A logistics research group needs a mobile picking robot to equip its partner laboratories and demonstration stores. It is a self-driving vehicle, guided by codes on the floor, that carries a six-axis arm with a gripper and a camera. It takes small cartons from open shelves, gripping them from above, and brings them back in a bin of its own. It works indoors on smooth floors among visitors.

The group changes drives and tools in its experiments, so the arm's motors and gears must come out with hand tools. The maker is a small machine builder with a sheet-metal shop. It cannot pay for hardened moulds, and two fitters build each robot.

| Need | Target or limit |
|---|---|
| Volume | 40 a year |
| Goods | 3 kg, 40 to 50 mm across the grip |
| Shelves | goods set down 400 to 1,650 mm above the floor, 300 mm beyond the vehicle's front |
| Bin | at least 400 x 100 mm, 120 mm deep |
| Doorways | 950 mm wide, 2,000 mm high |
| Vehicle length without the arm | 1,200 mm at most |
| Mass | 400 kg at most, for the goods lift |
| Travel | 1 m/s; ramps up to 3° |
| Duty | 8 hours a charge at a mean 585 W, from 51.2 V |
| People | a 70 mm leg is seen anywhere beside the vehicle; no moving part closes on a foot or arm (ISO 13854, 120 mm) |
| Charging dock | looks at the rear; two poles 96 mm apart with a pilot between them, 165 mm above the floor |
| Tools | ISO 9409-1-31.5-4-M5 |
| Works cost | 60,000 euros at most |

# The design

**What the shelves ask of the shoulder**

With the gripper plumb, the wrist's centre stands 271 mm above the fingertips, and a carton hangs 27 mm lower still. The wrist must therefore reach heights from 698 to 1,948 mm. The set-down point lies 485 mm ahead of the shoulder joint.

A shoulder fixed at mid-height needs √(485² + 625²) = 791 mm of arm. That arm would stand stretched straight at both ends of the band, where it has nothing left to steer with. I put the arm on a lift instead. An upper arm of 330 mm and a forearm whose wrist lies 343 mm from the elbow joint give 673 mm. The lift moves the shoulder joint from 835 to 1,595 mm, so the distances at the two ends are only 504 and 600 mm.

The arm stands 67 mm left of centre, which leaves the bin on its right. The stroke of 760 mm, the 266 mm carriage, and the buffers with their posts fill the 1,370 mm inside the mast. The mast then ends at 1,750 mm, under the doorway.

**Two rails and one screw**

A single column with rails 100 mm apart would be simpler. But 0.02 mm of give in a rail block then shows as 0.2 mm at a fingertip 1 m away. A portal with rails 514 mm apart brings that to 0.04 mm, and the backs of its legs carry the electrical panel. With the arm stretched forward, the estimated 290 N m on blocks 200 mm apart puts an average of about 725 N on each of four size 25 blocks.

The lift carries about 61 kg, or 600 N. The 2.4 N m motor gives 2.4 × 2π / 0.01 × 0.8 = 1,200 N through a 10 mm lead. A 5 mm lead would need 3,600 rpm for 300 mm/s, and this screw, 1,298 mm between bearings, whirls near 2,500 rpm. The 10 mm lead needs 1,800.

A ball screw runs back under load: 600 N turns it with 0.95 N m. The motor's brake holds that through the belt. A second brake of 5 N m sits on the screw itself, in case the belt breaks.

**Keeping the driven wheels on the floor**

Two driven wheels in the middle let the vehicle turn on the spot, and four casters carry the corners. Where a 3° ramp begins, the middle of the vehicle stands about 10 mm off the floor's line, so rigid driven wheels would lift. Each wheel therefore trails on a sprung arm that swings 13 mm each way. The spring gives about 1,100 N at half the wheel's lever, which with the unit's own weight makes about 650 N at the floor.

On the ramp, 345 kg needs 345 × 9.81 × (0.052 + 0.02) = 244 N. The motors give 2 × 1.27 × 25 × 0.91 / 0.1 = 580 N, and the tyres hold 650 N at a friction of 0.5, or about 550 N at the foot of the ramp, where the wheels hang lower.

Sideways, the casters resist (305 × 9.81 − 1,300) × 0.215 = 360 N m of tipping. The stretched arm makes about 130 at rest. Swinging and braking it with the lift at its top adds to that. The controller holds the tool to 2.5 m/s to keep the casters down then; the sum that proves it, braking included, is still to be done before release, and may call for lower limits on J1's speed and torque in the controller.

**Energy within the mass limit**

Eight hours at 585 W take 4.7 kWh. A lead-acid pack of 5.4 kWh weighs about 150 kg and would break the 400 kg limit. A lithium iron phosphate pack of 105 Ah weighs 44 kg. It lies under the deck, over the front scanner, which keeps the vehicle short.

**Where the arm's motors go**

In line with its gear, the J2 motor would reach at least 185 mm from the arm's middle. I lay it across the shoulder, under the joint, and drive the gear by a toothed belt in one cheek. The belt's cover then ends at 104 mm, and the one on the cable side at 117. J3 and J5 follow the same plan, and the other cheek carries the cables through a hollow pin. J1, J4 and J6 have frameless motors in line with their gears.

Worst static torques, with 3 kg at the fingertips and estimated link masses:

- J2: 99 N m against 130 rated.
- J3: 44 against 60.
- J4 and J5: about 11 against 16.
- J6: under 1 against 4.8.
- J1 carries no weight about its axis. Its 63 N m brings the stretched arm (about 7.7 kg m²) to 2.5 m/s in 0.3 s.

Friction holds the upper arm to its gear. Eight M8 on a 42 mm circle give 8 × 17 kN × 0.15 × 21 mm = 430 N m, against a peak of 204.

The gripper's 160 N holds 160 N by friction at 0.5 on two pads. A 3 kg carton weighs 29 N.

**Processes for forty a year**

The five large links are sand-cast in A356, with 2 mm of stock on most milled faces. A block for the shoulder would weigh 23 kg, where the finished shoulder with its motor is budgeted at 7. The small wrist is milled from 6061.

The cost aim rules out moulds for the arm's nine plastic covers, so they are sintered in PA12. The vehicle's shells are vacuum-formed ABS with 2.5° of draft. Chassis and mast are laser-cut plate and sawn tube, welded. The rail beds are milled after welding, so that both rails stand parallel.

Drives, gears, rails, screw, casters, scanners, controllers and gripper are bought.

**Seeing people past the wheel pods**

Two scanners at opposite corners would be cheaper, but the pods over the driven wheels block their view along the flanks. Five are needed: one in front, one on each flank and one in each rear corner.

At its lowest, the platform's safety pad stays 143 mm above the deck. At the top, the rail blocks stop as far under the mast's front sheet. Buffer posts of 150 mm see to both. With 130 mm below and 55 above, the lift would gain 115 mm of stroke, but rubber pressed flat would leave only 101 and 26 mm, where an arm needs 120. Bumpers, pad and three stop buttons also cut the drives.

**Cables**

Arm cables climb in a drag chain of 100 mm radius, about eight times the thickest cable's 12 mm. They plug into four sockets in the arm's foot. Six bundles then form a ring 21.4 mm across, which passes J1's 22 mm tube. The motors' bundles cross each joint near its axis, where they only twist. The tool's bundle leaves at the elbow, in a conduit outside the arm.

**Building and service**

The welded chassis takes casters, drives and scanners, then the mast. Screw, lift motor and electrical panel follow. The platform is built on the bench with the arm's foot. The arm grows from the foot outward, then come the tool, the hood and the shells.

The front shell slides off after four screws, and the battery follows it. J2, J3 and J5 have their motors and belts under screwed covers. For J1 and J4 the next link comes off first, and before it that link's own motor, which lies over the screws. At J1 the motor's bonded sleeve must be prised off too.

**Check against the brief**

- Goods: met; the pads open from 36 to 60 mm.
- Shelves: met at both heights, with 504 and 600 mm to reach and 673 mm of arm.
- Bin: met, 465 x 118 mm and 137 deep.
- Doorways: met, 840 mm over the pods' screws and 1,753 high with the lift down.
- Length: met, 1,030 mm.
- Mass: budgeted at 305 kg, but the pieces may add up to 345; to be weighed.
- Travel: met, 1.2 m/s and 3°.
- Duty: met with a new pack, at 87% of its charge. At 80% of its capacity it lasts 7.4 hours, which misses, so the pack must be replaced at 88%.
- Leg detection: the largest unseen spot is estimated at 54 mm; to be tested.
- Closing gap: met between platform and deck, and between the rail blocks and the mast's front sheet, with 143 mm where the carriage touches its buffers. An overrun that presses their 22 mm of rubber flat still leaves 143 - 22 = 121 mm. Missed between the arm's own links, and between the arm and the platform or the mast; there the scanners must keep people away, by fields that stop the arm before a walker's hand gets there, still to be sized.
- Dock and tool flange: met; at the rear, two poles stand 2 × 48 = 96 mm apart with the pilot between them, 165 mm above the floor, and the flange has four M5 on a 31.5 mm circle, with a 20 mm pilot.
- Hand tools: met by layout for J1 to J3, with a puller for J2's fork bearing, and for J5's motor; times to be tested. To be tested for J4, whose screws lie behind the J5 motor and the wrist, and for J5's gear, where the J6 shaft guard covers four of the eight screws to the wrist. Missed for J6, whose winding is bonded into the wrist and changes with it. That winding needs a can that unscrews, as at J4, and the guard must come out behind it; the wrist may grow.
- Volume: served by castings, sheet and sintering without hard tools. That two fitters manage 40 a year isn't shown; their hours for each robot have to be added up.
- Cost: not costed; bought parts, made parts and labour must be priced against the 60,000 euros before release. Sintered covers, formed shells and welded plate serve it.

Three weak spots remain. The brakes of J2, J3 and J5 sit on the motors, so a broken belt lets that joint drop. Each needs a spring brake on its gear's input shaft, which makes the belt covers wider. A sensor at each driven pulley must close these and the lift screw's brake as soon as their belt breaks, which the motors' encoders can't see. The model has none of the changes I ask for yet; brakes, belt sensors, hard stops, J6's can, scanner fields, the tipping sum and the costing hold up its release. The arm's ranges are limited by the controller alone, without hard stops. J1 to J3 need stops that bear a run at full speed, still to be sized. The small casters take sills of only about 5 mm. The group must tell us what sills its doorways and goods lifts have, and its answer isn't in yet; higher ones need larger casters.

design.py (build123d, millimetres) builds the pieces and their assembly, and ends with product, the parts list, where each made piece names the folder of its shop programs. Its other words: bodies: what moves as one, the first standing still; joins: how the copies of a body hold; joints: a tree, each at 0 in the pose drawn; stops: copies that meet at the end of a range; couples: gears, screws, belts and cables; rolls: how it runs on the floor; springs: their two ends; cables: drawn only; order: each copy with the way it comes from, and how far; show: about six seconds of the product at work; along: threaded on before the wire is fixed; slings: cloth or cord fast to two bodies; yearly: how many are made in a year; spec: the ratings, loads, sizes and flows of such a product; drives: what moves each axis; tools: tool points with their payload. Part 1 of 6:

FILE: design.py
"""Mobile picking robot: a code-guided vehicle, a lift mast and a six-axis arm with gripper and camera."""

import functools
import math
from collections import defaultdict
from types import SimpleNamespace as Sizes

from build123d import *



J1_AT, FOOT_Z = (-67, -280), 620
SHOULDER_OUT, SHOULDER_UP = 50, 345
UPPER_ARM, ELBOW_UP, FOREARM, WRIST_OUT = 330, 45, 340, 73
J1_TURN, UPPER_ARM_LEAN, FOREARM_DIP = -64, 12, 40

# Strain wave units with crossed roller bearing; bolts and out_bolts: (thread, circle, count). A fourth number is the first screw's
# angle: J5 has a screw on its belt's middle line, so that both strands run between the heads
J1_GEAR = Sizes(flange=115, thick=10, body=88, length=36, bolts=(5, 102, 8), out=72, out_bolts=(6, 56, 8), hub=36, pilot=80, hollow=25,
                ratio=80)
J2_GEAR = Sizes(flange=107, thick=10, body=86, length=44, bolts=(5, 96, 8), out=58, out_bolts=(8, 42, 8), shaft=14, reach=16, ratio=100)
J3_GEAR = Sizes(flange=86, thick=8, body=66, length=34, bolts=(4, 77, 8), out=46, out_bolts=(6, 32, 8), shaft=14, reach=18, ratio=80)
J4_GEAR = Sizes(flange=84, thick=8, body=62, length=28, bolts=(4, 74, 8), out=52, out_bolts=(4, 40, 8), hub=26, pilot=56, hollow=17,
                ratio=50)
J5_GEAR = Sizes(flange=80, thick=6, body=59, length=18.5, bolts=(3, 74, 8, 0), out=45, out_bolts=(4, 27, 8), shaft=8, reach=9, ratio=50)
J6_GEAR = Sizes(flange=55, thick=23, body=55, length=25, bolts=(3, 48, 6), out=40, out_bolts=(4, 30, 4), hub=9, pilot=38, hollow=0,
                ratio=50)

# Round-bodied servo motors with brake and encoder, on the usual 40, 60 and 80 flanges; bolts: (thread, circle); plug: the keyed socket
# in the tail, straight or angled. The arm's have short shafts, and slots in which they slide so far each way to tension a belt
J2_SERVO = Sizes(square=60, thick=7, stator=60, brake=26, encoder=22, pilot=(50, 3), bolts=(4, 70), slide=1.5, shaft=14, reach=19,
                 plug=12, angled=False)
J3_SERVO = Sizes(square=60, thick=7, stator=44, brake=24, encoder=18, pilot=(50, 3), bolts=(4, 70), slide=1.5, shaft=14, reach=19,
                 plug=12, angled=True)
J5_SERVO = Sizes(square=40, thick=5, stator=34, brake=16, encoder=12, pilot=(30, 2.5), bolts=(3, 46), slide=1.25, shaft=8, reach=10,
                 plug=10, angled=True)
WHEEL_SERVO = Sizes(square=60, thick=7, stator=56, brake=30, encoder=24, pilot=(50, 3), bolts=(5, 70), slide=0, shaft=14, reach=30,
                    plug=16, angled=True)
LIFT_SERVO = Sizes(square=80, thick=8, stator=80, brake=36, encoder=26, pilot=(70, 3), bolts=(6, 90), slide=0, shaft=19, reach=35,
                   plug=20, angled=False)

# Frameless drives, measured back from the gear's input face; bearing: (bore, outside, width), on a k5 journal. Its outer ring slides in a
# G6 seat, and a wave spring behind it holds the rotor against the wave generator, which alone locates it
J1_DRIVE = Sizes(gear=J1_GEAR, can=88, stator=(80, 52, 6, 40), floor=48, rear=58, bearing=(35, 47, 7), brake=(78, 22), encoder=10,
                 bolts=(4, 68, 3), way=27, journal=35.01, tube=(25, 22))
J4_DRIVE = Sizes(gear=J4_GEAR, can=62, stator=(56, 36, 6, 30), floor=38, rear=48, bearing=(25, 37, 7), brake=(58, 18), encoder=8,
                 bolts=(3, 48, 3), way=19, journal=25.01, tube=(17, 14))
J6_DRIVE = Sizes(gear=J6_GEAR, stator=(38, 21, 3, 19), floor=59.5, rear=66, bearing=(8, 16, 5), brake=(32, 10), encoder=5, bolts=(2.5, 25, 2),
                 way=0, journal=8.008)
BEARING_SLIP, WAVE_SPRING = 0.015, 1.5  # the spring's fitted height; it is 3 when free
CAN_FLANGE, NOSE_FLAT, NOSE_PLAY, TAIL_FLAT, GRINDING = 6, 1, 0.02, 0.45, 0.15

# Toothed belts: pitch, teeth on the motor and at the joint, width
J2_BELT = Sizes(pitch=5, motor=24, joint=28, width=12)
J3_BELT = Sizes(pitch=5, motor=24, joint=26, width=12)
J5_BELT = Sizes(pitch=3, motor=24, joint=32, width=6)
LIFT_BELT = Sizes(pitch=5, motor=28, joint=28, width=15)

# Forks, across the arm: the half width of the link inside, the cheek's inner face and the gear's seat
LARGE_FORK = Sizes(link=48, inner=50, seat=60, bearing=(45, 58, 7), flange=(76, 4), bolts=(4, 68, 4), way=38)
SMALL_FORK = Sizes(link=28, inner=29.5, seat=35, bearing=(35, 47, 7), flange=(64, 3), bolts=(3, 56, 4), way=28)
STOCK, COVER_WALL, CAST_RADIUS, LEAD_IN = 2, 2.5, 2.5, 0.5
EDGE_BREAK = 0.3  # on the open edges of pieces that are too large to tumble
PRESS, PILOT = 0.02, 0.03  # a bearing's seat is so much under its ring, a gear's pilot so much over
J2_TRACK, J3_TRACK, TRACK_STOCK = (110, 129), (70, 105), 1.5  # the milled rings inside the cheeks, on which the lip seals run

# Mastering. With the arm upright, the forearm level and the wrist straight, a pin goes through a cheek into the link inside it at J2,
# J3 and J5, and a two-pin gauge bridges the gap at J1 (degrees from the arm, two levels) and at J4 (two places along it)
ZERO_PIN, J1_ZERO, J2_ZERO, J3_ZERO, J4_ZERO, J5_ZERO = 4, (-20, 172, 191), (46, 0), (0, 48), (178, 194), (0, -40)

FOOT_D, FOOT_HIGH, FOOT_BOLTS = 224, 181, 160  # the foot is sunk in the platform
FOOT_DOWELS = [(-107, 0), (107, 0)]
FOOT_RIBS = Sizes(angles=(0, 180), wide=(26, 36), out=(73, 85))  # two ribs at the well feed the gear's seat, widest on top
J1_SEAT, DISC_Z, DISC_TOP, SHOULDER_WEB = 134, 182, 209, 8
J2_AT, J2_MOTOR_AT, SHOULDER_WAYS = (SHOULDER_OUT, SHOULDER_UP), (18, 245), [(-9.5, 197), (9.5, 197)]
SHOULDER_CHEEK = [(*J2_AT, 65), (6, 346, 52), (-26, 204, 20), (56, 204, 20)]
SHOULDER_CROWN = [(44, 345, 40), (-2, 352, 34), (-10, 236, 10), (40, 236, 10)]
SHOULDER_SEAM, SHOULDER_SIDES = 80, {-1: 117, 1: 104}
SHOULDER_SCREWS = (0.045, 0.17, 0.30, 0.43, 0.56, 0.715, 0.80, 0.92)
SHOULDER_TAPS, NECK_TAPS = [(61, -57)], [(-70, 95), (-38, 95)]  # spare M4 holes for dress packs
NECK_TAP_SEAT = 37.5  # spot faces, so that the drill starts square on the sloping neck

BARREL_D, BARREL_END, J3_AT, J3_MOTOR_AT, CROTCH_R = 132, 129, (0, UPPER_ARM), (-52, 152.5), 38
NECK = [(20, -66, 30, 35), (55, -88, 8, 35), (84, -99, -5, 36), (104, -100, -8, 43), (124, -97, -11, 53), (146, -87, -17, 57)]
UPPER_ROOT = [(*J3_AT, 54), (-53, 153, 49)]
UPPER_CHEEK = [(*J3_AT, 53), (-52, 154, 48)]
UPPER_CROWN = [(-11, 328, 34), (-45, 176, 32)]
UPPER_SEAM, UPPER_SIDES = 66, {-1: 114, 1: 103}
UPPER_SCREWS = (0.02, 0.19, 0.32, 0.43, 0.53, 0.755, 0.83, 0.91)

ELBOW = [(0, 0, 56), (190, 18, 32), (190, 66, 30), (-14, 72, 29), (-60, 64, 22)]
ELBOW_BACK, J4_SEAT, ELBOW_FRONT = -46, 165, 185
ELBOW_SCREWS = [(-31, 80), (31, 80), (-28, -6), (28, -6)]
BRACKET_SCREWS, ELBOW_SIDE_TAPS, ELBOW_TOP_TAPS = [(128, 0), (156, 0)], [(-4, 64), (-4, 78)], [(-24, -28)]

FOREARM_BACK, CROTCH_X, J5_AT, J5_MOTOR_AT = 186.5, 279, (FOREARM, 0), (238, 0)
FOREARM_BODY = [(*J5_AT, 50), (186, 33, 19), (186, -33, 19)]
FOREARM_CHEEK = [(*J5_AT, 45.5), (203, 33, 14), (203, -33, 14)]
FOREARM_CROWN = [(338, 0, 32), (222, 22, 9), (222, -22, 9)]
FOREARM_SEAM, FOREARM_SIDE = 44, 57.5
FOREARM_SCREWS = {-1: (0.03, 0.26, 0.41, 0.53, 0.73, 0.88), 1: (0.30, 0.41, 0.53, 0.73, 0.845, 0.955)}
CROTCH_SCREWS, AIR_PORTS, PORT_SEAT = [(-20, 24), (20, -24)], [(222, -9), (222, 9)], 49

WRIST_R, J6_SEAT, WRIST_BACK, FLANGE_THICK = 48, 40, -36, 8
WRIST_SCREWS = [(-20, 18), (20, -18)]
WRIST_RELIEF = (44, 0.5)  # behind the fork bearing, so that the shoulder bears on its outer ring alone
FLANGE_CIRCLE, FLANGE_PILOT, FLANGE_SPIGOT = 31.5, 20, (40, 6)  # ISO 9409-1-31.5-4-M5

# The tool, from the flange's face: x to the right, z up
SPACER, TOOL_PLATE, GRIPPER_X, GRIPPER_HIGH, JAW_STROKE = 53, 10, -10, 54, 10
CAMERA_X, LIGHT_Z, CARTON, BRACKET_THICK = 106, -173, (124, 40, 42), 4
C_MOUNT = (25.4, 0.794)  # the lens thread, 1"-32 UN

# ---------------------------------------------------------------- the vehicle

HALF_WIDTH, DECK, SKIRT_Z = 318, 302, 60
HALF_LENGTH = 495
SHELL_DRAFT, SHELL_WALL = 2.5, 3  # the skirt leans so that it leaves the forming tool
FLOOR_Z, PLATE, HEAVY_PLATE = 28, 8, 12
WALL_X, PAD_Z, BULKHEADS = 290, 288, (-215, 170)
WHEEL_D, WHEEL_X, WHEEL_WIDE = 200, 334, 44
# The wheels trail on low pivots and swing 13 each way, enough for a 3 degree ramp. Each bears 650 N, and the casters the rest
ARM_X, PIVOT, SWING, SPRING_Y, SPRING_Z = 262, (-170, 64), 4.5, -85, 140
CASTER_X, CASTER_Y, CASTER_HIGH, CASTER_TRAIL, CASTER_BOLTS = 240, 400, 100, 25, (37.5, 22.5)
POD_D, POD_Z, POD_IN, POD_STEP, POD_OUT, POD_FACE, POD_WALL = 338, 189, 329, 368, 416, 226, 3
POD_THINNING, TRIM_THINNING = 0.3, 0.4  # forming draws the faces of pod and side panel so much thinner than their walls
POD_STUDS = [(0, 262), (-78, 222), (78, 222)]
SCAN_SLOT, SCANNER_Y = (288, 94, 122), 452
# A scanner on each flank and one in each rear corner; their fields cross just outside the pods and the rear bumper
SCANNER_X, FLANK_SCANNER_Y, CORNER_SCANNER_Y, SCAN_LEVELS = 280, -290, 434, (166, 194)
FLANK_SLOT, CORNER_SLOT = (-425, -225, *SCAN_LEVELS, 10), (110, 318)  # the corner's slot runs from this x round to this y

MAST_Y, MAST_TOP, MAST_R = 40, 1750, 50
MAST_BACK = 280
OPENING, HEADER_Z, MAST_FOOT, TOP_PLATE_Z = 278, 1655, 300, 1670
POST_X, POST_Y, POST, POST_R = 216, 112, (100, 70, 5), 8
RAIL_X, RAIL_Y, RAIL_Z, RAIL_PITCH, RAIL_HOLES, RAIL_WIDE = 257, 102, (314, 1624), 60, 22, 23
TRIM_Y, TRIM_Z, TRIM_HIGH, TRIM_STUDS = (56, 264), (410, 1724), 22.5, (500, 1067, 1634)
STRIP_LONG = 1200  # a signal light runs down each side panel
SIDE_STOP, STOP_BAY = (232, 1067), (56, 65)  # the stop button, and the room for a palm ahead of it and above and below it
LIFT_SCREW_AT, LIFT_MOTOR_AT, LIFT_LEAD = (-130, 145), (-130, 235), 10
# At its lowest the platform's safety pad stays 143 over the deck, and at the top the rail blocks stay 143 under the fascia. With the
# buffers pressed flat, 121 is left, which is room for a foot or an arm (ISO 13854)
LIFT_RANGE, BUFFERS, BUFFER_HIGH = (-130, 630), [(-296, 58), (296, 58)], 22
CARRIAGE_Y, CARRIAGE_Z, CARRIAGE_THICK, BLOCKS_Z, NUT_Z = 47, (602, 868), 15, (640, 840), 800
PLATFORM_X, PLATFORM_FRONT, PLATFORM_Z, BIN_X, BIN_TOP = 200, -420, (605, 787), 66, 757
BELLOWS_X, BELLOWS_Y, PLEATS, PLEAT = (-276, -68), 45, 48, 15

# ---------------------------------------------------------------- sketches and features

WAY = {"x": Vector(1, 0, 0), "y": Vector(0, 1, 0), "z": Vector(0, 0, 1)}
PITCH = {2.5: 0.45, 3: 0.5, 4: 0.7, 5: 0.8, 6: 1, 8: 1.25, 10: 1.5, 12: 1.75}
CLEAR = {2.5: 2.9, 3: 3.4, 4: 4.5, 5: 5.5, 6: 6.6, 8: 9, 10: 11}
WASHERS = {3: (7, 3.2, 0.5), 4: (9, 4.3, 0.8), 6: (12, 6.4, 1.6)}  # ISO 7089
LOCK_NUTS = {3: (2.4, 4), 5: (4.7, 6.2)}  # ISO 7040
ACROSS_FLATS = {3: 5.5, 5: 8, 6: 10, 8: 13, 20: 30}
SOCKET_DEEP, DOWEL_SLIP = 4, 0.03  # a dowel is pressed into one piece, and slides into a hole so much wider in the other
CUT, KEEP, CENTRE = Mode.SUBTRACT, Mode.INTERSECT, [(0, 0)]
threads_drawn = []


def on(axis, level):
    """The sketch plane across an axis. Its coordinates are (y, z), (x, z) or (x, y)."""
    return {"x": Plane.YZ.offset(level), "y": Plane.XZ.offset(-level), "z": Plane.XY.offset(level)}[axis]


def point(axis, level, spot):
    return on(axis, level).from_local_coords(tuple(spot))


def polar(radius, angle, at=(0, 0)):
    return at[0] + radius * math.cos(math.radians(angle)), at[1] + radius * math.sin(math.radians(angle))


def bolt_circle(d, count, at=(0, 0), start=None):
    return [polar(d / 2, (180 / count if start is None else start) + k * 360 / count, at) for k in range(count)]


def grid(us, vs):
    return [(u, v) for u in us for v in vs]


def shifted(spots, u, v):
    return [(a + u, b + v) for a, b in spots]


def both(u):
    return -u, u


def disc(d, at=(0, 0)):
    return Face(Wire.make_circle(d / 2, Plane((*at, 0))))


def polygon(*corners):
    """A closed outline; a corner's third number is its radius."""
    face = Face(Wire.make_polygon([c[:2] for c in corners]))
    for u, v, r in (c for c in corners if len(c) > 2 and c[2]):
        face = face.fillet_2d(r, [min(face.vertices(), key=lambda p: math.hypot(p.X - u, p.Y - v))])
    return face


def rect(u0, u1, v0, v1, r=0):
    return polygon((u0, v0, r), (u1, v0, r), (u1, v1, r), (u0, v1, r))


def hull(circles, inset=0):
    """The outline drawn taut round circles (u, v, radius), which are listed anticlockwise."""
    def tangent(a, b):
        return math.degrees(math.atan2(b[1] - a[1], b[0] - a[0]) - math.acos((a[2] - b[2]) / math.dist(a[:2], b[:2])))
    edges = []
    for k, c in enumerate(circles):
        before, after, r = circles[k - 1], circles[(k + 1) % len(circles)], c[2] - inset
        start, end = tangent(before, c), tangent(c, after)
        edges.append(Edge.make_three_point_arc(*(polar(r, start + (end - start) % 360 * f, c) for f in (0, 0.5, 1))))
        edges.append(Edge.make_line(polar(r, end, c), polar(after[2] - inset, end, after)))
    return Face(Wire(edges))


def slot(a, b, width):
    return hull([(*a, width / 2), (*b, width / 2)])


def pad(sketch, a, b, axis="z", mode=Mode.ADD):
    """Extrudes one sketch, or a list of them, from level a to level b."""
    faces = [on(axis, a) * f for s in (sketch if isinstance(sketch, list) else [sketch]) for f in s.faces()]
    extrude(faces, amount=abs(b - a), dir=WAY[axis] * (b - a), mode=mode)


def block(x0, x1, y0, y1, z0, z1, r=0, mode=Mode.ADD):
    pad(rect(x0, x1, y0, y1, r), z0, z1, "z", mode)


def rod(d, a, b, axis="z", spots=CENTRE, mode=Mode.ADD):
    pad([disc(d, s) for s in spots], a, b, axis, mode)


def bore(d, a, b, axis="z", spots=CENTRE):
    rod(d, a, b, axis, spots, CUT)


def note_thread(d, pitch, start, end, male=False):
    threads_drawn.append({"male": male, "d": d, "pitch": pitch, "from": tuple(start), "to": tuple(end)})


def thread(m, a, b, axis="z", spots=CENTRE, male=False):
    """A thread from a to b, drawn plain at its major diameter."""
    rod(m, a, b, axis, spots, Mode.ADD if male else CUT)
    for s in spots:
        note_thread(m, PITCH[m], point(axis, a, s), point(axis, b, s), male)


def turned(*profile, axis="z", mode=Mode.ADD):
    """Revolves a half section given as (diameter, level); a third number rounds that corner."""
    across = Vector(0, 1, 0) if axis == "x" else Vector(1, 0, 0)
    section = Plane((0, 0, 0), across, across.cross(WAY[axis])) * polygon(*((p[0] / 2, *p[1:]) for p in profile))
    revolve(section, Axis((0, 0, 0), WAY[axis]), mode=mode)


def ring(outer, inner, a, b, axis="z"):
    turned((inner, a), (outer, a), (outer, b), (inner, b), axis=axis)


def lead_in(d, level, inward, axis="z", at=(0, 0)):
    """Chamfers the mouth of a bore."""
    with Locations(Plane(point(axis, level, at), z_dir=WAY[axis] * inward)):
        Cone(d / 2 + LEAD_IN, d / 2, LEAD_IN, align=(Align.CENTER, Align.CENTER, Align.MIN), mode=CUT)


def sheet_rims(sheet, axis, least=100):
    """The outline and the openings on both faces of a flat sheet. Screws and operators cover the holes that are less than least round."""
    faces = sheet.faces().sort_by(Axis((0, 0, 0), WAY[axis]))
    return [wire for face in (faces[0], faces[-1]) for wire in face.wires() if wire.length > least]


def cut_edges(sheet, t):
    """The edges on both sides of a bent sheet's outline."""
    def across(edge):
        return edge.geom_type == GeomType.LINE and abs(edge.length - t) < 0.01
    rim = [face for face in sheet.faces().filter_by(GeomType.PLANE) if any(map(across, face.edges())) and face.area < t * face.outer_wire().length]
    return [edge for face in rim for edge in face.edges() if not across(edge)]


def blend(sections, axis, ruled=False, mode=Mode.ADD):
    """Lofts through (level, sketch) sections."""
    loft([on(axis, level) * sketch for level, sketch in sections], ruled=ruled, mode=mode)


def folded(corners, t, r):
    """The section of a bent sheet: its middle line runs through corners, with inside radius r."""
    pts = [Vector(c) for c in corners]
    ways = [(b - a).normalized() for a, b in zip(pts, pts[1:])]
    sides = []
    for side in (1, -1):
        normals = [Vector(-w.Y, w.X) * side * t / 2 for w in ways]
        bends = [(p + (m + n) / (1 + a.dot(b)), r if a.cross(b).Z * side > 0 else r + t)
                 for p, m, n, a, b in zip(pts[1:], normals, normals[1:], ways, ways[1:])]
        sides += [(p.X, p.Y, radius) for p, radius in [(pts[0] + normals[0], 0), *bends, (pts[-1] + normals[-1], 0)]][::side]
    return polygon(*sides)


# ---------------------------------------------------------------- bought parts in families


def make_screw(m, length):
    head = {2.5: 4.5, 3: 5.5, 4: 7, 5: 8.5, 6: 10, 8: 13, 10: 16}[m]
    with BuildPart() as p:
        turned((0, -length), (0.8 * m, -length), (m, 0.1 * m - length), (m, 0), (head, 0), (head, 0.9 * m), (0.9 * head, m), (0, m))
        pad(polygon(*bolt_circle(0.92 * m, 6)), 0.45 * m, m, mode=CUT)
    return p.part


def make_button_screw(m, length):
    with BuildPart() as p:
        turned((0, -length), (0.8 * m, -length), (m, 0.1 * m - length), (m, 0), (1.9 * m, 0), (1.9 * m, 0.1 * m), (1.55 * m, 0.37 * m),
               (0.9 * m, 0.55 * m), (0, 0.55 * m))
        pad(polygon(*bolt_circle(0.7 * m, 6)), 0.2 * m, m, mode=CUT)
    return p.part


def hexagon(m):
    return polygon(*bolt_circle(ACROSS_FLATS[m] / math.cos(math.pi / 6), 6, start=0))


def make_hex_screw(m, length):
    with BuildPart() as p:
        turned((0, -length), (0.8 * m, -length), (m, 0.1 * m - length), (m, 0), (0, 0))
        pad(hexagon(m), 0, 0.7 * m)
    return p.part


def make_lock_nut(m):
    flats, high = LOCK_NUTS[m]
    with BuildPart() as p:
        pad(hexagon(m), 0, flats)
        rod(ACROSS_FLATS[m] - 0.5, 0, high)
        bore(m, 0, high)
    return p.part


def make_dowel(d, length):
    with BuildPart() as p:
        turned((0, 0), (d - 1, 0), (d, 0.5), (d, length - 0.5), (d - 1, length), (0, length))
    return p.part


def make_diamond_pin(d, length, head):
    """Its head, from z = 0, bears only along y, so that it clocks a piece that a pilot or a round dowel locates."""
    lands = polygon((-0.15 * d, -d / 2), (0.15 * d, -d / 2), (0.4 * d, 0), (0.15 * d, d / 2), (-0.15 * d, d / 2), (-0.4 * d, 0))
    with BuildPart() as p:
        add(make_dowel(d - DOWEL_SLIP, length))
        pad(rect(-d, d, -d, d) - lands, 0, head, mode=CUT)
    return p.part


def make_ring(outer, inner, width):
    with BuildPart() as p:
        ring(outer, inner, 0, width)
    return p.part


def make_inner_ring(d, outer, width):
    return make_ring(d + 0.32 * (outer - d), d, width)


def make_outer_ring(d, outer, width):
    return make_ring(outer, d + 0.32 * (outer - d) + 0.1, width)


def make_wave_spring(d, outer, _):
    """Bears on a bearing's outer ring. It is drawn as a plain ring of its fitted height."""
    return make_ring(outer - 0.4, (d + outer) / 2, WAVE_SPRING)


def spots_of(bolts, at=(0, 0)):
    return bolt_circle(bolts[1], bolts[2], at, *bolts[3:])


def make_gear_housing(g):
    """Circular spline and outer race of a strain wave unit. z = 0 is the input face, and the output looks up."""
    m, front = g.bolts[0], g.length - 2
    with BuildPart() as p:
        rod(g.flange, 0, g.thick)
        rod(g.body, 0, front)
        bore(g.out + 0.1, 2, front)
        if hasattr(g, "hub"):
            rod(g.pilot - PILOT, -2, 0)
        bore(g.hub + 5 if hasattr(g, "hub") else g.shaft + 0.1, -2, 2)
        bore(CLEAR[m], 0, g.thick, spots=spots_of(g.bolts))
        if g.flange == g.body:
            bore(2 * m - 0.2, front - m - 1, front, spots=spots_of(g.bolts))
    return p.part


def gear_room(g):
    """The height of the wave generator's room inside the flexspline."""
    return g.length - min(2.2 * g.out_bolts[0], 0.42 * g.length)


def make_flexspline(g):
    with BuildPart() as p:
        rod(g.out, 2.05, g.length)
        bore(g.out - 3, 2, gear_room(g))
        if getattr(g, "hollow", 0):
            bore(g.hollow, 0, g.length)
        spots = spots_of(g.out_bolts)
        if g is J6_GEAR:
            spots.pop(0)
            bore(5, gear_room(g), g.length, spots=TOOL_DOWEL)
        thread(g.out_bolts[0], g.length, gear_room(g), spots=spots)
    return p.part


def shaft_end(d, a, b):
    """A shaft with a flat, and a tapped hole for the pulley's screw."""
    m = 5 if d > 10 else 3
    rod(d, a, b)
    block(0.42 * d, d, -d, d, b, b - math.copysign(min(abs(b - a), 1.1 * d), b - a), mode=CUT)
    thread(m, b, b - math.copysign(2.6 * m, b - a))


def d_bore(d, flat):
    """A round hole with one flat, so far from the axis."""
    return disc(d) - rect(flat, d, -d, d)


def make_wave_generator(g):
    with BuildPart() as p:
        rod(g.out - 3.1, 2.5, gear_room(g) - 2)
        if hasattr(g, "hub"):
            rod(g.hub + 4.9, 0, gear_room(g) - 0.05)  # the unit locates its hub both ways
            pad(d_bore(g.hub, g.hub / 2 - NOSE_FLAT + NOSE_PLAY), 0, gear_room(g), mode=CUT)
        else:
            rod(g.shaft, 0, 2.5)
            shaft_end(g.shaft, 0, -g.reach)
    return p.part


def make_servo_stator(s):
    """Frame and winding of a housed servo. z = 0 is the flange's face, and the shaft looks up."""
    with BuildPart() as p:
        pad(rect(*both(s.square / 2), *both(s.square / 2), s.square / 8), -s.thick, 0)
        rod(s.pilot[0], 0, s.pilot[1])
        rod(s.square - 2, -s.thick - s.stator, -s.thick)
        bore(0.56 * s.square, -s.thick - s.stator, -s.thick)
        bore(s.shaft + 0.1, -s.thick, s.pilot[1])
        hole, spots = CLEAR[s.bolts[0]], bolt_circle(s.bolts[1], 4)
        pad([slot((u - s.slide, v), (u + s.slide, v), hole) if s.slide else disc(hole, (u, v)) for u, v in spots], -s.thick, 0, mode=CUT)
    return p.part


def make_servo_rotor(s):
    with BuildPart() as p:
        rod(0.56 * s.square - 1, 0.05 - s.thick - s.stator, -s.thick - 0.05)
        rod(s.shaft, -s.thick - s.stator - s.brake - s.encoder / 2, 0)
        shaft_end(s.shaft, 0, s.reach)
    return p.part


def make_servo_brake(s):
    with BuildPart() as p:
        ring(s.square - 2, s.shaft + 0.1, -s.thick - s.stator - s.brake, -s.thick - s.stator)
    return p.part


def servo_tail(s):
    return -s.thick - s.stator - s.brake - s.encoder


def servo_socket(s):
    """The middle of the socket's floor. A straight socket opens toward -z, an angled one toward -x."""
    return (1 + SOCKET_DEEP, 0, servo_tail(s) - s.plug / 2 - 6) if s.angled else (0, 0, servo_tail(s) + SOCKET_DEEP)


def make_servo_encoder(s):
    tail, (x, _, z) = servo_tail(s), servo_socket(s)
    top, room = tail + s.encoder, tail + s.encoder / 2 - 1
    with BuildPart() as p:
        turned((0, tail), (s.square - 3, tail, 3), (s.square - 3, top), (s.shaft + 2, top), (s.shaft + 2, room), (0, room))
        mouth = disc(s.plug) - rect(-1, 1, s.plug / 2 - 1, s.plug)
        if s.angled:
            block(1, s.plug + 5, *both(s.plug / 2 + 2), tail - s.plug - 8, tail, 1)
            pad(Pos(0, z) * mouth, 1, x, "x", CUT)
        else:
            pad(mouth, tail, z, mode=CUT)
    return p.part


def pitch_d(belt, teeth):
    return belt.pitch * teeth / math.pi


def make_pulley(belt, teeth, shaft, flanged):
    """A toothed pulley with a D bore; a screw draws its floor against the shaft's end. Only the motor's has flanges."""
    d, high, floor, rim = pitch_d(belt, teeth), belt.width + 3, 2 if shaft < 10 else 3, 1 if flanged else 0
    with BuildPart() as p:
        rod(d, rim, high - rim)
        bore(0.6 * belt.pitch, rim, high - rim, spots=bolt_circle(d - 0.2 * belt.pitch, teeth))
        if flanged:
            rod(d + 4, 0, rim)
            rod(d + 4, high - rim, high)
        pad(d_bore(shaft + 0.02, 0.42 * shaft + 0.01), 0, high - floor, mode=CUT)
        bore(CLEAR[5 if shaft > 10 else 3], 0, high)
    return p.part


def make_belt(belt, joint, motor):
    wheels = [(0, 0, pitch_d(belt, belt.joint) / 2), (math.dist(joint, motor), 0, pitch_d(belt, belt.motor) / 2)]
    with BuildPart() as p:
        pad(hull(wheels, -0.35 * belt.pitch) - hull(wheels), 1.5, 1.5 + belt.width)
    return p.part


def make_stator(v):
    """Frameless winding. Like all parts of a frameless drive it hangs below z = 0, the gear's input face."""
    with BuildPart() as p:
        ring(v.stator[0] - 0.04, v.stator[1], -v.stator[3], -v.stator[2])
    return p.part


def make_magnet_rotor(v):
    with BuildPart() as p:
        ring(v.stator[1] - 1, v.gear.hub + 0.04, -v.stator[3], -v.stator[2])
    return p.part


def tail_d(v):
    return v.bearing[0] - 1


def make_brake(v):
    d, high = v.brake
    with BuildPart() as p:
        ring(d, v.bearing[1] - 3, -v.rear - high, -v.rear)
        bore(v.bolts[1] - 2 * v.bolts[0], -v.rear - high + 1, -v.rear - high + 4)
        bore(CLEAR[v.bolts[0]], -v.rear - high, -v.rear, spots=spots_of(v.bolts))
    return p.part


def make_brake_disc(v):
    low = -v.rear - v.brake[1]
    with BuildPart() as p:
        pad(disc(v.bearing[0] + 2.5) - (disc(tail_d(v) + 0.04) & rect(-30, tail_d(v) / 2 - TAIL_FLAT + 0.02, -30, 30)), low + 1, -v.rear)
        ring(v.bolts[1] - 2 * v.bolts[0] - 1, v.bearing[0], low + 1.3, low + 3.7)
    return p.part


def make_encoder(v):
    top = -v.rear - v.brake[1]
    with BuildPart() as p:
        ring(v.brake[0], tail_d(v) + 2, top - v.encoder, top)
        bore(v.bolts[1] - 2 * v.bolts[0], top - v.encoder + 1.5, top)
        bore(CLEAR[v.bolts[0]], top - v.encoder, top, spots=spots_of(v.bolts))
    return p.part


def make_encoder_disc(v):
    top = -v.rear - v.brake[1]
    with BuildPart() as p:
        ring(v.bolts[1] - 2 * v.bolts[0] - 1, tail_d(v) + 0.04, top - v.encoder + 2, top - 0.5)
    return p.part


# ---------------------------------------------------------------- turned parts of the joints


def make_motor_can(v):
    """Holds a frameless stator and the rotor's rear bearing, and is clamped under the gear's flange."""
    g, (d, outer, width), (stator, _, _, deep) = v.gear, v.bearing, v.stator
    seat, lip = outer + BEARING_SLIP, -v.floor - width - WAVE_SPRING
    with BuildPart() as p:
        turned((stator + 1, 0), (g.flange, 0), (g.flange, -CAN_FLANGE), (v.can - 0.1, -CAN_FLANGE), (v.can - 0.1, 0.5 - v.rear),
               (v.can - 1.1, -v.rear), (outer - 5, -v.rear), (outer - 5, lip), (seat, lip), (seat, -v.floor - 0.5), (outer + 1, -v.floor),
               (stator - 3, -v.floor), (stator - 3, -deep), (stator, -deep), (stator, -0.5))
        bore(CLEAR[g.bolts[0]], -CAN_FLANGE, 0, spots=spots_of(g.bolts))
        thread(v.bolts[0], -v.rear, -v.floor, spots=spots_of(v.bolts))
        bore(6.5, stator / 2 - 3, v.can / 2, "x", [(0, -deep - 4)])
    return p.part


def rotor_end(v):
    return -v.rear - v.brake[1] - v.encoder + 1.5


def rotor_section(v, stock=0):
    """stock: what the lathe leaves on the two ground diameters."""
    hub, top, tail, end, seat = v.gear.hub, gear_room(v.gear) - 3, tail_d(v), rotor_end(v), -v.floor - v.bearing[2]
    nose, journal = hub - NOSE_PLAY + stock, v.journal + stock
    return [(v.way, top), (hub - 1, top), (nose, top - 0.5), (nose, 0), (hub + 3, 0), (hub + 3, -v.stator[2]), (hub, -v.stator[2]),
            (hub, -v.floor), (journal, -v.floor), (journal, seat + 0.5), (tail, seat), (tail, end + 0.5), (tail - 1, end), (v.way, end)]


def make_rotor_shaft(v):
    """Slides into the wave generator, which it drives by a flat; carries magnets, rear bearing and encoder disc, and the brake disc on
    another flat."""
    with BuildPart() as p:
        turned(*rotor_section(v))
        block(v.gear.hub / 2 - NOSE_FLAT, 30, -30, 30, 0, v.gear.length, mode=CUT)
        block(tail_d(v) / 2 - TAIL_FLAT, 30, -30, 30, rotor_end(v), -v.rear, mode=CUT)
    return p.part


def tube_end(v):
    return -v.rear - v.brake[1] - v.encoder - 4


def make_cable_tube(v):
    """Turns with the joint's output and keeps the cables off the fast rotor shaft."""
    d, inner, top, low = v.tube[0] - 0.3, v.tube[1], v.gear.length, tube_end(v)
    with BuildPart() as p:
        turned((inner, top), (d + 4, top), (d + 4, top + 2), (inner + 1.5, top + 2), (inner, top + 1.25))
        turned((inner, low), (d - 0.6, low), (d, low + 0.3), (d, top), (inner, top))
    return p.part


def trunnion_section(f, stock=0):
    """The bearing floats on the journal, 0.3 off the shoulder, so that only the gear locates the link along the axis."""
    (d, outer, width), wall, nose = f.bearing, f.seat - f.inner, f.seat - f.link
    journal = d - PRESS + stock
    return [(f.way + 2, f.flange[1]), (f.flange[0], f.flange[1]), (f.flange[0], 0), (outer + 0.96, 0), (outer + 0.96, 0.5 - wall),
            (outer - 0.04, -wall), (d + 3, -wall), (d + 3, 0.3 - nose), (journal, 0.3 - nose), (journal, 0.5 - nose - width),
            (d - 1, -nose - width), (f.way + 2, -nose - width), (f.way, 1 - nose - width), (f.way, f.flange[1] - 1)]


def make_trunnion(f):
    """The hollow pin on a fork's cable side, with both mouths chamfered for the bundles. z = 0 lies on the cheek's seat."""
    with BuildPart() as p:
        turned(*trunnion_section(f))
        bore(CLEAR[f.bolts[0]], 0, f.flange[1], spots=spots_of(f.bolts))
    return p.part


def make_face_seal(d):
    """Drawn free, 2.5 high; the cheek presses its lip back to 2."""
    with BuildPart() as p:
        turned((d - 8, 0), (d, 0), (d, 1.2), (d + 1, 2.5), (d - 2, 2.5), (d - 4, 1.2), (d - 8, 1.2))
    return p.part


def make_tool_flange():
    """ISO 9409-1-31.5-4-M5. z = 0 is its face, and the wrist is above; its rim centres it on the gear's output."""
    (spigot, high), rim, top, seat = FLANGE_SPIGOT, 50, FLANGE_THICK + 1.5, J6_GEAR.out + PILOT
    with BuildPart() as p:
        turned((FLANGE_PILOT + 1, 0), (spigot - 1, 0), (spigot - 0.02, 0.5), (spigot - 0.02, high), (rim - 1, high), (rim, high + 0.5),
               (rim, top), (seat + 0.6, top), (seat, top - 0.3), (seat, FLANGE_THICK), (FLANGE_PILOT, FLANGE_THICK), (FLANGE_PILOT, 0.5))
        thread(5, 0, FLANGE_THICK, spots=TOOL_BOLTS)
        bore(5, 0, FLANGE_THICK, spots=TOOL_DOWEL)
        bore(CLEAR[4], 0, FLANGE_THICK, spots=FLANGE_SCREWS)
        bore(7.5, 0, 4.5, spots=FLANGE_SCREWS)
    return p.part


# ---------------------------------------------------------------- the links
# A casting is its outer body less its core. The seats are the round cuts that the mill takes: (diameter, from, to, axis, centre).
# A fit has a sixth number, the level of its chamfered mouth.


def cut_seats(seats):
    for d, a, b, axis, at, *mouth in seats:
        bore(d, a, b, axis, [at])
        for level in mouth:
            lead_in(d, level, b - a, axis, at)


def cast_pocket(floor, mouth):
    """Hollows a cheek between two (y, sketch) sections, with a rounded floor."""
    with BuildPart() as room:
        blend([floor, mouth], "y", True)
        fillet(min(room.faces(), key=lambda face: abs(face.center().Y - floor[0])).edges(), CAST_RADIUS)
    add(room.part, mode=CUT)


def earth_thread(link):
    s = EARTH_SCREWS[link]
    thread(s.m, s.level, s.level + s.deep, s.axis, [s.at])


def earth_seat(link):
    """The spot face under an earth screw in a cast cheek."""
    s = EARTH_SCREWS[link]
    return 13, s.level - STOCK - 1, s.level, s.axis, s.at


def rim_spots(cheek, fractions, inset=5):
    rim = hull(cheek, inset).outer_wire()
    return [(round(p.X), round(p.Y)) for p in (rim.position_at(f) for f in fractions)]


def fork_seats(f, g, servo, joint, motor, seam):
    return [(g.flange + 2, seam + STOCK, f.seat, "y", joint), (g.body + PILOT, f.seat, f.inner - 3, "y", joint, f.seat),
            (1.36 * servo.square, seam + STOCK, f.seat, "y", motor), (servo.square - 2 + 2 * servo.slide, f.seat, f.inner - 3, "y", motor, f.seat),
            (f.flange[0] + 3, -seam - STOCK, -f.seat, "y", joint), (f.bearing[1] + 1, -f.seat, 3 - f.inner, "y", joint, -f.seat)]


def bearing_of(a, b):
    """The direction from a to b, in degrees."""
    return math.degrees(math.atan2(b[1] - a[1], b[0] - a[0]))


def servo_spots(servo, joint, motor):
    """The flange is turned so that its slots lie along the belt."""
    return bolt_circle(servo.bolts[1], 4, motor, bearing_of(motor, joint) + 45)


def track_stock(track, joint):
    """What is cast onto the two seal tracks of a fork, and milled off."""
    with BuildPart() as p:
        for side in both(1):
            pad(disc(track[1], joint) - disc(track[0], joint), side * (LARGE_FORK.inner - TRACK_STOCK), side * LARGE_FORK.inner, "y")
    return p.part


def track_relief(track, joint):
    """The cheeks step back inside the tracks, and outside them in a groove whose slope leads the seals' lips in."""
    (inner, outer), face = track, LARGE_FORK.inner
    with BuildPart() as p:
        for side in both(1):
            rod(inner, side * face, side * (face + 1), "y")
            turned((outer, side * face), (outer + 8, side * face), (outer + 4, side * (face + 1.5)), axis="y")
    return p.part.moved(Pos(joint[0], 0, joint[1]))


def zero_mark(radius, angle, level):
    """A hole for the J1 gauge, in a round side. It ends in the drill's point."""
    with Locations(Plane((*polar(radius - 7, angle), level), z_dir=(*polar(1, angle), 0))):
        Cylinder(ZERO_PIN / 2, 8, align=(Align.CENTER, Align.CENTER, Align.MIN), mode=CUT)
        Cone(0, ZERO_PIN / 2, 1.2, align=(Align.CENTER, Align.CENTER, Align.MAX), mode=CUT)


def fork_threads(f, g, servo, joint, motor):
    thread(g.bolts[0], f.seat, f.inner, "y", spots_of(g.bolts, joint))
    thread(servo.bolts[0], f.seat, f.inner - 2, "y", servo_spots(servo, joint, motor))
    thread(f.bolts[0], -f.seat, -f.inner, "y", spots_of(f.bolts, joint))


def output_face(f, g):
    """Where a fork's gear meets the link inside it."""
    return f.seat + g.thick - g.length


# The webs that are screwed to the gears, and the bores behind the fork bearings through which those screws go in
J2_WEB, J3_WEB, J2_ACCESS, J3_ACCESS = 12, 10, 56, 54

# Inside each link a screw of its own holds the earth core's ring terminal on bare metal
EARTH_SCREWS = {"foot": Sizes(m=4, axis="z", level=J1_SEAT - 14, at=polar(53, 135), deep=14),
                "shoulder": Sizes(m=4, axis="y", level=-LARGE_FORK.seat, at=polar(34.5, 90, J2_MOTOR_AT), deep=10),
                "upper arm": Sizes(m=4, axis="y", level=output_face(LARGE_FORK, J2_GEAR) - J2_WEB, at=(0, 0), deep=J2_WEB),
                "elbow": Sizes(m=4, axis="y", level=output_face(LARGE_FORK, J3_GEAR) - J3_WEB, at=(0, 0), deep=J3_WEB),
                "forearm": Sizes(m=4, axis="y", level=-SMALL_FORK.seat, at=(CROTCH_X - 7, -16), deep=9),
                "wrist": Sizes(m=3, axis="x", level=WRIST_BACK, at=(-21, -16), deep=9)}


def hub_seats(f, g, web, access):
    face, (_, outer, width) = output_face(f, g), f.bearing
    return [(g.body + 3, f.link + STOCK, face + 1.5, "y", (0, 0)), (g.out + PILOT, face + 1.5, face, "y", (0, 0), face + 1.5),
            (outer - PRESS, -f.link - STOCK, width - f.link, "y", (0, 0), -f.link), (access, width - f.link, face - web, "y", (0, 0))]


@functools.cache
def foot_body():
    with BuildPart() as p:
        turned((0, 0), (FOOT_D + 8, 0), (FOOT_D, FOOT_HIGH + STOCK, 3), (0, FOOT_HIGH + STOCK))
        blend([(-STOCK, rect(*both(100), *both(100), 20)), (20, rect(*both(99.5), *both(99.5), 19.5))], "z", True)
        blend([(-STOCK, disc(FOOT_D + 8.1)), (0, disc(FOOT_D + 8))], "z", True)
    return p.part


@functools.cache
def foot_core():
    with BuildPart() as p:
        turned((0, -STOCK), (FOOT_D - 28, -STOCK), (FOOT_D - 28, 14), (FOOT_D - 5, 26, 6), (FOOT_D - 11, FOOT_HIGH - 5.5, 4),
               (127, FOOT_HIGH - 5.5, 2), (127, J1_SEAT - 14, 4),
               (83, J1_SEAT - 14), (83, J1_SEAT + STOCK), (113, J1_SEAT + STOCK), (113, FOOT_HIGH + STOCK), (0, FOOT_HIGH + STOCK))
        low, high = [rect(J1_GEAR.flange / 2, out, *both(wide / 2), 4) for wide, out in zip(FOOT_RIBS.wide, FOOT_RIBS.out)]
        for angle in FOOT_RIBS.angles:
            blend([(J1_SEAT - 14, Rot(0, 0, angle) * low), (FOOT_HIGH, Rot(0, 0, angle) * high)], "z", True, CUT)
        block(-6, 6, 30, 53, J1_SEAT - 15, J1_SEAT + STOCK, 3)  # the motor's lead passes the pilot bore here
        pad(rect(*both(PLUG_FIELD[0]), -10, PLUG_FIELD[2] + 4, 12), PLUG_SEAT - PLUG_WALL, 130, "y", CUT)
    return p.part


FOOT_SPOTS = grid(both(FOOT_BOLTS / 2), both(FOOT_BOLTS / 2))
FOOT_SEATS = [(J1_GEAR.flange + 2, FOOT_HIGH, J1_SEAT, "z", (0, 0)), (J1_DRIVE.can, J1_SEAT, J1_SEAT - 15, "z", (0, 0), J1_SEAT)]

# Each of the arm's four cables has its own socket, on a flat (half width, from, to) at the back of the foot: MIL-DTL-26482 shell 22 for
# the windings and for the signals, M12 (IEC 61076-2) for the camera's Ethernet and for the tool's supply
PLUG_SEAT, PLUG_WALL, PLUG_TAIL, PLUG_FIELD = 105, 8, 10, (50, 19, 95)
SHELL_22 = Sizes(flange=40, holes=31.75, barrel=34.9, mouth=30, long=14, way=36)
M12 = Sizes(flange=26, holes=20, barrel=15, mouth=11, long=14, way=16)
FOOT_SOCKETS = {"Power socket": (SHELL_22, (24, 42)), "Signal socket": (SHELL_22, (-24, 42)), "Camera socket": (M12, (-16, 79)),
                "Tool socket": (M12, (16, 79))}
PLUG_SEATS = [(s.way, PLUG_SEAT, PLUG_SEAT - PLUG_WALL - 1, "y", at) for s, at in FOOT_SOCKETS.values()]


def socket_spots(s, at=(0, 0)):
    return shifted(grid(both(s.holes / 2), both(s.holes / 2)), *at)


def make_foot():
    with BuildPart() as p:
        add(foot_body())
        add(foot_core(), mode=CUT)
        block(*both(130), *both(130), 0, FOOT_HIGH, mode=KEEP)
        pad(rect(*both(130), *PLUG_FIELD[1:]), PLUG_SEAT, 130, "y", CUT)
        cut_seats(FOOT_SEATS + PLUG_SEATS)
        earth_thread("foot")
        thread(J1_GEAR.bolts[0], J1_SEAT, J1_SEAT - 14, spots=spots_of(J1_GEAR.bolts))
        thread(10, 0, 17, spots=FOOT_SPOTS)
        bore(6 + DOWEL_SLIP, 0, 9, spots=FOOT_DOWELS)
        zero_mark(FOOT_D / 2, J1_ZERO[0] - 90, J1_ZERO[1])
        thread(3, PLUG_SEAT, PLUG_SEAT - PLUG_WALL, "y", [spot for socket in FOOT_SOCKETS.values() for spot in socket_spots(*socket)])
    return p.part


def make_flange_socket(s):
    """A keyed round socket with a square flange. z = 0 lies on the foot."""
    with BuildPart() as p:
        block(*both(s.flange / 2), *both(s.flange / 2), 0, 2, 3)
        rod(s.barrel, -PLUG_TAIL, s.long)
        pad(disc(s.mouth) - rect(-1, 1, s.mouth / 2 - 1.5, s.mouth), s.long - 2 * SOCKET_DEEP, s.long, mode=CUT)
        bore(CLEAR[3], 0, 2, spots=socket_spots(s))
    return p.part


@functools.cache
def shoulder_body():
    f, g, seam, out = LARGE_FORK, J1_GEAR, SHOULDER_SEAM + STOCK, J1_SEAT + CAN_FLANGE + J1_GEAR.length
    with BuildPart() as p:
        turned((0, out - 1.5 - STOCK), (g.out + 10, out - 1.5 - STOCK), (g.out + 12, DISC_Z - STOCK), (FOOT_D, DISC_Z - STOCK),
               (FOOT_D, 201, 7), (120, DISC_TOP, 60), (0, DISC_TOP))
        block(*both(130), *both(seam), 0, 300, mode=KEEP)
        for side in both(1):
            blend([(side * f.inner, hull(SHOULDER_CHEEK, -1)), (side * seam, hull(SHOULDER_CHEEK))], "y", True)
            cast_pocket((side * (f.seat - 3), hull(SHOULDER_CHEEK, 11)), (side * seam, hull(SHOULDER_CHEEK, 10)))
        for d, side, at in ((J2_GEAR.flange + 6, 1, J2_AT), (78, 1, J2_MOTOR_AT), (f.flange[0], -1, J2_AT),
                            (11, -1, EARTH_SCREWS["shoulder"].at)):
            rod(d, side * (f.seat - 3), side * (f.seat + STOCK), "y", [at])
        turned((0, out + SHOULDER_WEB + 1.5), (70, out + SHOULDER_WEB + 1.5), (71, DISC_TOP - 3), (82, DISC_TOP - 3), (82.5, DISC_TOP),
               (0, DISC_TOP), mode=CUT)
        add(track_relief(J2_TRACK, J2_AT), mode=CUT)
        add(track_stock(J2_TRACK, J2_AT))
    return p.part


J1_OUT = J1_SEAT + CAN_FLANGE + J1_GEAR.length
SHOULDER_SEATS = [*fork_seats(LARGE_FORK, J2_GEAR, J2_SERVO, J2_AT, J2_MOTOR_AT, SHOULDER_SEAM),
                  (J1_GEAR.out + PILOT, J1_OUT - 1.5 - STOCK, J1_OUT, "z", (0, 0), J1_OUT - 1.5),
                  (42, J1_OUT, J1_OUT + SHOULDER_WEB + 3, "z", (0, 0)), earth_seat("shoulder")]


def make_shoulder():
    with BuildPart() as p:
        add(shoulder_body())
        add(track_stock(J2_TRACK, J2_AT), mode=CUT)
        block(*both(130), *both(SHOULDER_SEAM), 0, 450, mode=KEEP)
        pad(disc(260) - disc(J1_GEAR.out + 10), J1_OUT - 5, DISC_Z, mode=CUT)
        rod(100, J1_OUT - 5, J1_OUT - 1.5, mode=CUT)
        cut_seats(SHOULDER_SEATS)
        earth_thread("shoulder")
        fork_threads(LARGE_FORK, J2_GEAR, J2_SERVO, J2_AT, J2_MOTOR_AT)
        bore(68, J1_OUT + SHOULDER_WEB, DISC_TOP)
        bore(CLEAR[6], J1_OUT, J1_OUT + SHOULDER_WEB, spots=spots_of(J1_GEAR.out_bolts))
        bore(16, -SHOULDER_SEAM, -20, "y", SHOULDER_WAYS)
        bore(18, -SHOULDER_SEAM, -LARGE_FORK.inner, "y", [J2_MOTOR_AT])
        bore(ZERO_PIN, -SHOULDER_SEAM, -LARGE_FORK.inner, "y", shifted([J2_ZERO], *J2_AT))
        zero_mark(FOOT_D / 2, J1_ZERO[0], J1_ZERO[2])
        thread(4, SHOULDER_UP + 66, SHOULDER_UP + 58, spots=SHOULDER_TAPS)
        for side in both(1):
            thread(3, side * SHOULDER_SEAM, side * (SHOULDER_SEAM - 9), "y", rim_spots(SHOULDER_CHEEK, SHOULDER_SCREWS))
    return p.part


def make_shoulder_lid():
    with BuildPart() as p:
        rod(80.5, 0, 3)
    return p.part

def make_motor_sleeve():
    """Shrouds the J2 motor between the cheeks."""
    with BuildPart() as p:
        turned((61, 0), (76, 0), (76, 2), (68, 5), (68, 78, 3), (61, 78))
        block(-40, 40, -40, -34.5, 0, 6, mode=CUT)
        bore(4, 25, 40, "x", [(-10, 9)])  # a breather
    return p.part


def dome(cheek, crown, seam, top, wall=0):
    """The sections of a cheek cover, which swells from its seam to a flat crown."""
    side, sections = math.copysign(1, top), []
    for angle in (0, 18, 36, 54, 72, 90):
        rise, shrink = math.sin(math.radians(angle)) ** 0.9, 1 - math.cos(math.radians(angle)) ** 0.9 if angle < 90 else 1
        circles = [tuple(a + (b - a) * shrink for a, b in zip(c, d)) for c, d in zip(cheek, crown)]
        sections.append((seam + (top - side * wall - seam) * rise, hull(circles, wall)))
    return sections


def make_cheek_cover(cheek, crown, seam, top, screws):
    side, spots = math.copysign(1, top), rim_spots(cheek, screws)
    with BuildPart() as room:
        blend(dome(cheek, crown, side * seam, top, COVER_WALL), "y")
        bore(9.5, side * seam, top, "y", spots)
    with BuildPart() as p:
        blend(dome(cheek, crown, side * seam, top), "y")
        add(room.part, mode=CUT)
        bore(CLEAR[3], side * seam, top, "y", spots)
        bore(6.2, side * (seam + 4), top, "y", spots)
        for spot in spots:  # a screw's pocket opens outward before its wall runs out to a feather edge
            edge = hull(cheek).outer_wire().closest_points(Vector(spot))[0]
            shrink = 0.8 / hull(crown).outer_wire().distance_to(edge)
            lip = max(4, (abs(top) - seam) * math.sqrt(2 * shrink))
            pad(slot(spot, tuple(edge)[:2], 6.2), side * (seam + lip), top, "y", CUT)
    return p.part


def make_shoulder_cover(side):
    return make_cheek_cover(SHOULDER_CHEEK, SHOULDER_CROWN, SHOULDER_SEAM, side * SHOULDER_SIDES[side], SHOULDER_SCREWS)


def make_upper_arm_cover(side):
    return make_cheek_cover(UPPER_CHEEK, UPPER_CROWN, UPPER_SEAM, side * UPPER_SIDES[side], UPPER_SCREWS)


def make_forearm_cover(side):
    return make_cheek_cover(FOREARM_CHEEK, FOREARM_CROWN, FOREARM_SEAM, side * FOREARM_SIDE, FOREARM_SCREWS[side])


def neck_sections(wall=0):
    """Front and back rise a little to the casting's parting line."""
    def section(x0, x1, half):
        r = 14 - wall
        return polygon((x0 + 0.8, -half, r), (x1 - 0.8, -half, r), (x1, 0), (x1 - 0.8, half, r), (x0 + 0.8, half, r), (x0, 0))
    return [(z, section(x0 + wall, x1 - wall, min(half, 50 if wall else half) - wall)) for z, x0, x1, half in NECK]


@functools.cache
def upper_arm_body(fettled=False):
    """Fettling breaks the cheeks' inner edges."""
    f, seam, wide, floor = LARGE_FORK, UPPER_SEAM + STOCK, LARGE_FORK.link + STOCK, output_face(LARGE_FORK, J2_GEAR) + 3
    root = [(f.inner, EDGE_BREAK), (f.inner + EDGE_BREAK, 0)] if fettled else [(f.inner, 0)]
    with BuildPart() as p:
        blend(neck_sections(), "z")
        bore(J2_GEAR.body, floor, wide, "y")
        turned((0, -wide), (BARREL_END, -wide), (BARREL_D, 0, 400), (BARREL_END, wide), (J2_GEAR.body - 1, wide),
               (J2_GEAR.body - 3, floor, 3), (0, floor), axis="y")
        pad(hull([(*J3_MOTOR_AT, CROTCH_R), (J3_MOTOR_AT[0] - 1, 138, CROTCH_R - 5)]), -f.inner - 1, f.inner + 1, "y")
        for side in both(1):
            blend([*((side * y, hull(UPPER_ROOT, inset)) for y, inset in root), (side * seam, hull(UPPER_CHEEK))], "y", True)
            cast_pocket((side * (f.seat + STOCK), hull(UPPER_CHEEK, 11)), (side * seam, hull(UPPER_CHEEK, 10)))
        add(track_relief(J3_TRACK, J3_AT), mode=CUT)
        add(track_stock(J3_TRACK, J3_AT))
    return p.part


@functools.cache
def upper_arm_core():
    f, face = LARGE_FORK, output_face(LARGE_FORK, J2_GEAR)
    with BuildPart() as p:
        turned((0, -f.link - STOCK), (50, -f.link - STOCK), (50, -39), (BARREL_D - 16, -39, 5), (BARREL_D - 16, face - 14, 5),
               (0, face - 14), axis="y")
        pad(hull([(-22, 30, 24), (-44, 70, 30)]), -29, 10, "y")
        blend(neck_sections(6)[1:], "z")
        rod(2 * CROTCH_R - 12, -f.inner + 2, f.inner - 2, "y", [J3_MOTOR_AT])
        rod(58, *both(f.seat + STOCK), "y", [J3_MOTOR_AT])
    return p.part


UPPER_ARM_SEATS = [*fork_seats(LARGE_FORK, J3_GEAR, J3_SERVO, J3_AT, J3_MOTOR_AT, UPPER_SEAM),
                   *hub_seats(LARGE_FORK, J2_GEAR, J2_WEB, J2_ACCESS)]


def make_upper_arm():
    f = LARGE_FORK
    with BuildPart() as p:
        add(upper_arm_body(fettled=True))
        add(upper_arm_core(), mode=CUT)
        add(track_stock(J3_TRACK, J3_AT), mode=CUT)
        block(*both(130), *both(UPPER_SEAM), -80, 400, mode=KEEP)
        for side in both(1):
            bore(BARREL_D + 6, side * f.link, side * (f.link + STOCK), "y")
            thread(3, side * UPPER_SEAM, side * (UPPER_SEAM - 9), "y", rim_spots(UPPER_CHEEK, UPPER_SCREWS))
        cut_seats(UPPER_ARM_SEATS)
        earth_thread("upper arm")
        fork_threads(f, J3_GEAR, J3_SERVO, J3_AT, J3_MOTOR_AT)
        bore(CLEAR[J2_GEAR.out_bolts[0]], 0, f.link, "y", spots_of(J2_GEAR.out_bolts))
        bore(ZERO_PIN, -f.link, 5 - f.link, "y", [J2_ZERO])
        bore(ZERO_PIN, -UPPER_SEAM, -f.inner, "y", shifted([J3_ZERO], *J3_AT))
        bore(7, -44, -NECK_TAP_SEAT, "y", NECK_TAPS)
        thread(4, -NECK_TAP_SEAT, -30, "y", NECK_TAPS)
        ends = [edge for edge in p.edges().filter_by(GeomType.CIRCLE) if edge.is_closed and abs(2 * edge.radius - BARREL_END) < 0.5]
        chamfer(ends, EDGE_BREAK)
    return p.part


def elbow_skin(wall=0, stock=0):
    """Eight-sided across: a crowned top and bottom, chamfered to flat sides."""
    half = LARGE_FORK.link - wall
    rows = [(-half - stock, 12 + stock), (12 - half + wall * 0.4, 1), (0, 0), (half - 12 - wall * 0.4, 1), (half + stock, 12 + stock)]
    return [(y, hull(ELBOW, inset + wall - (0.4 * wall if inset > 1 else 0))) for y, inset in rows]


@functools.cache
def elbow_body():
    with BuildPart() as p:
        blend(elbow_skin(), "y", True)
        block(ELBOW_BACK - STOCK, ELBOW_FRONT + STOCK, *both(60), -70, 120, mode=KEEP)
        blend([(-LARGE_FORK.link - 1.5, disc(85)), (-LARGE_FORK.link, disc(86))], "y", True)
        blend([(LARGE_FORK.link + 1.5, disc(85)), (LARGE_FORK.link, disc(86))], "y", True)
    return p.part
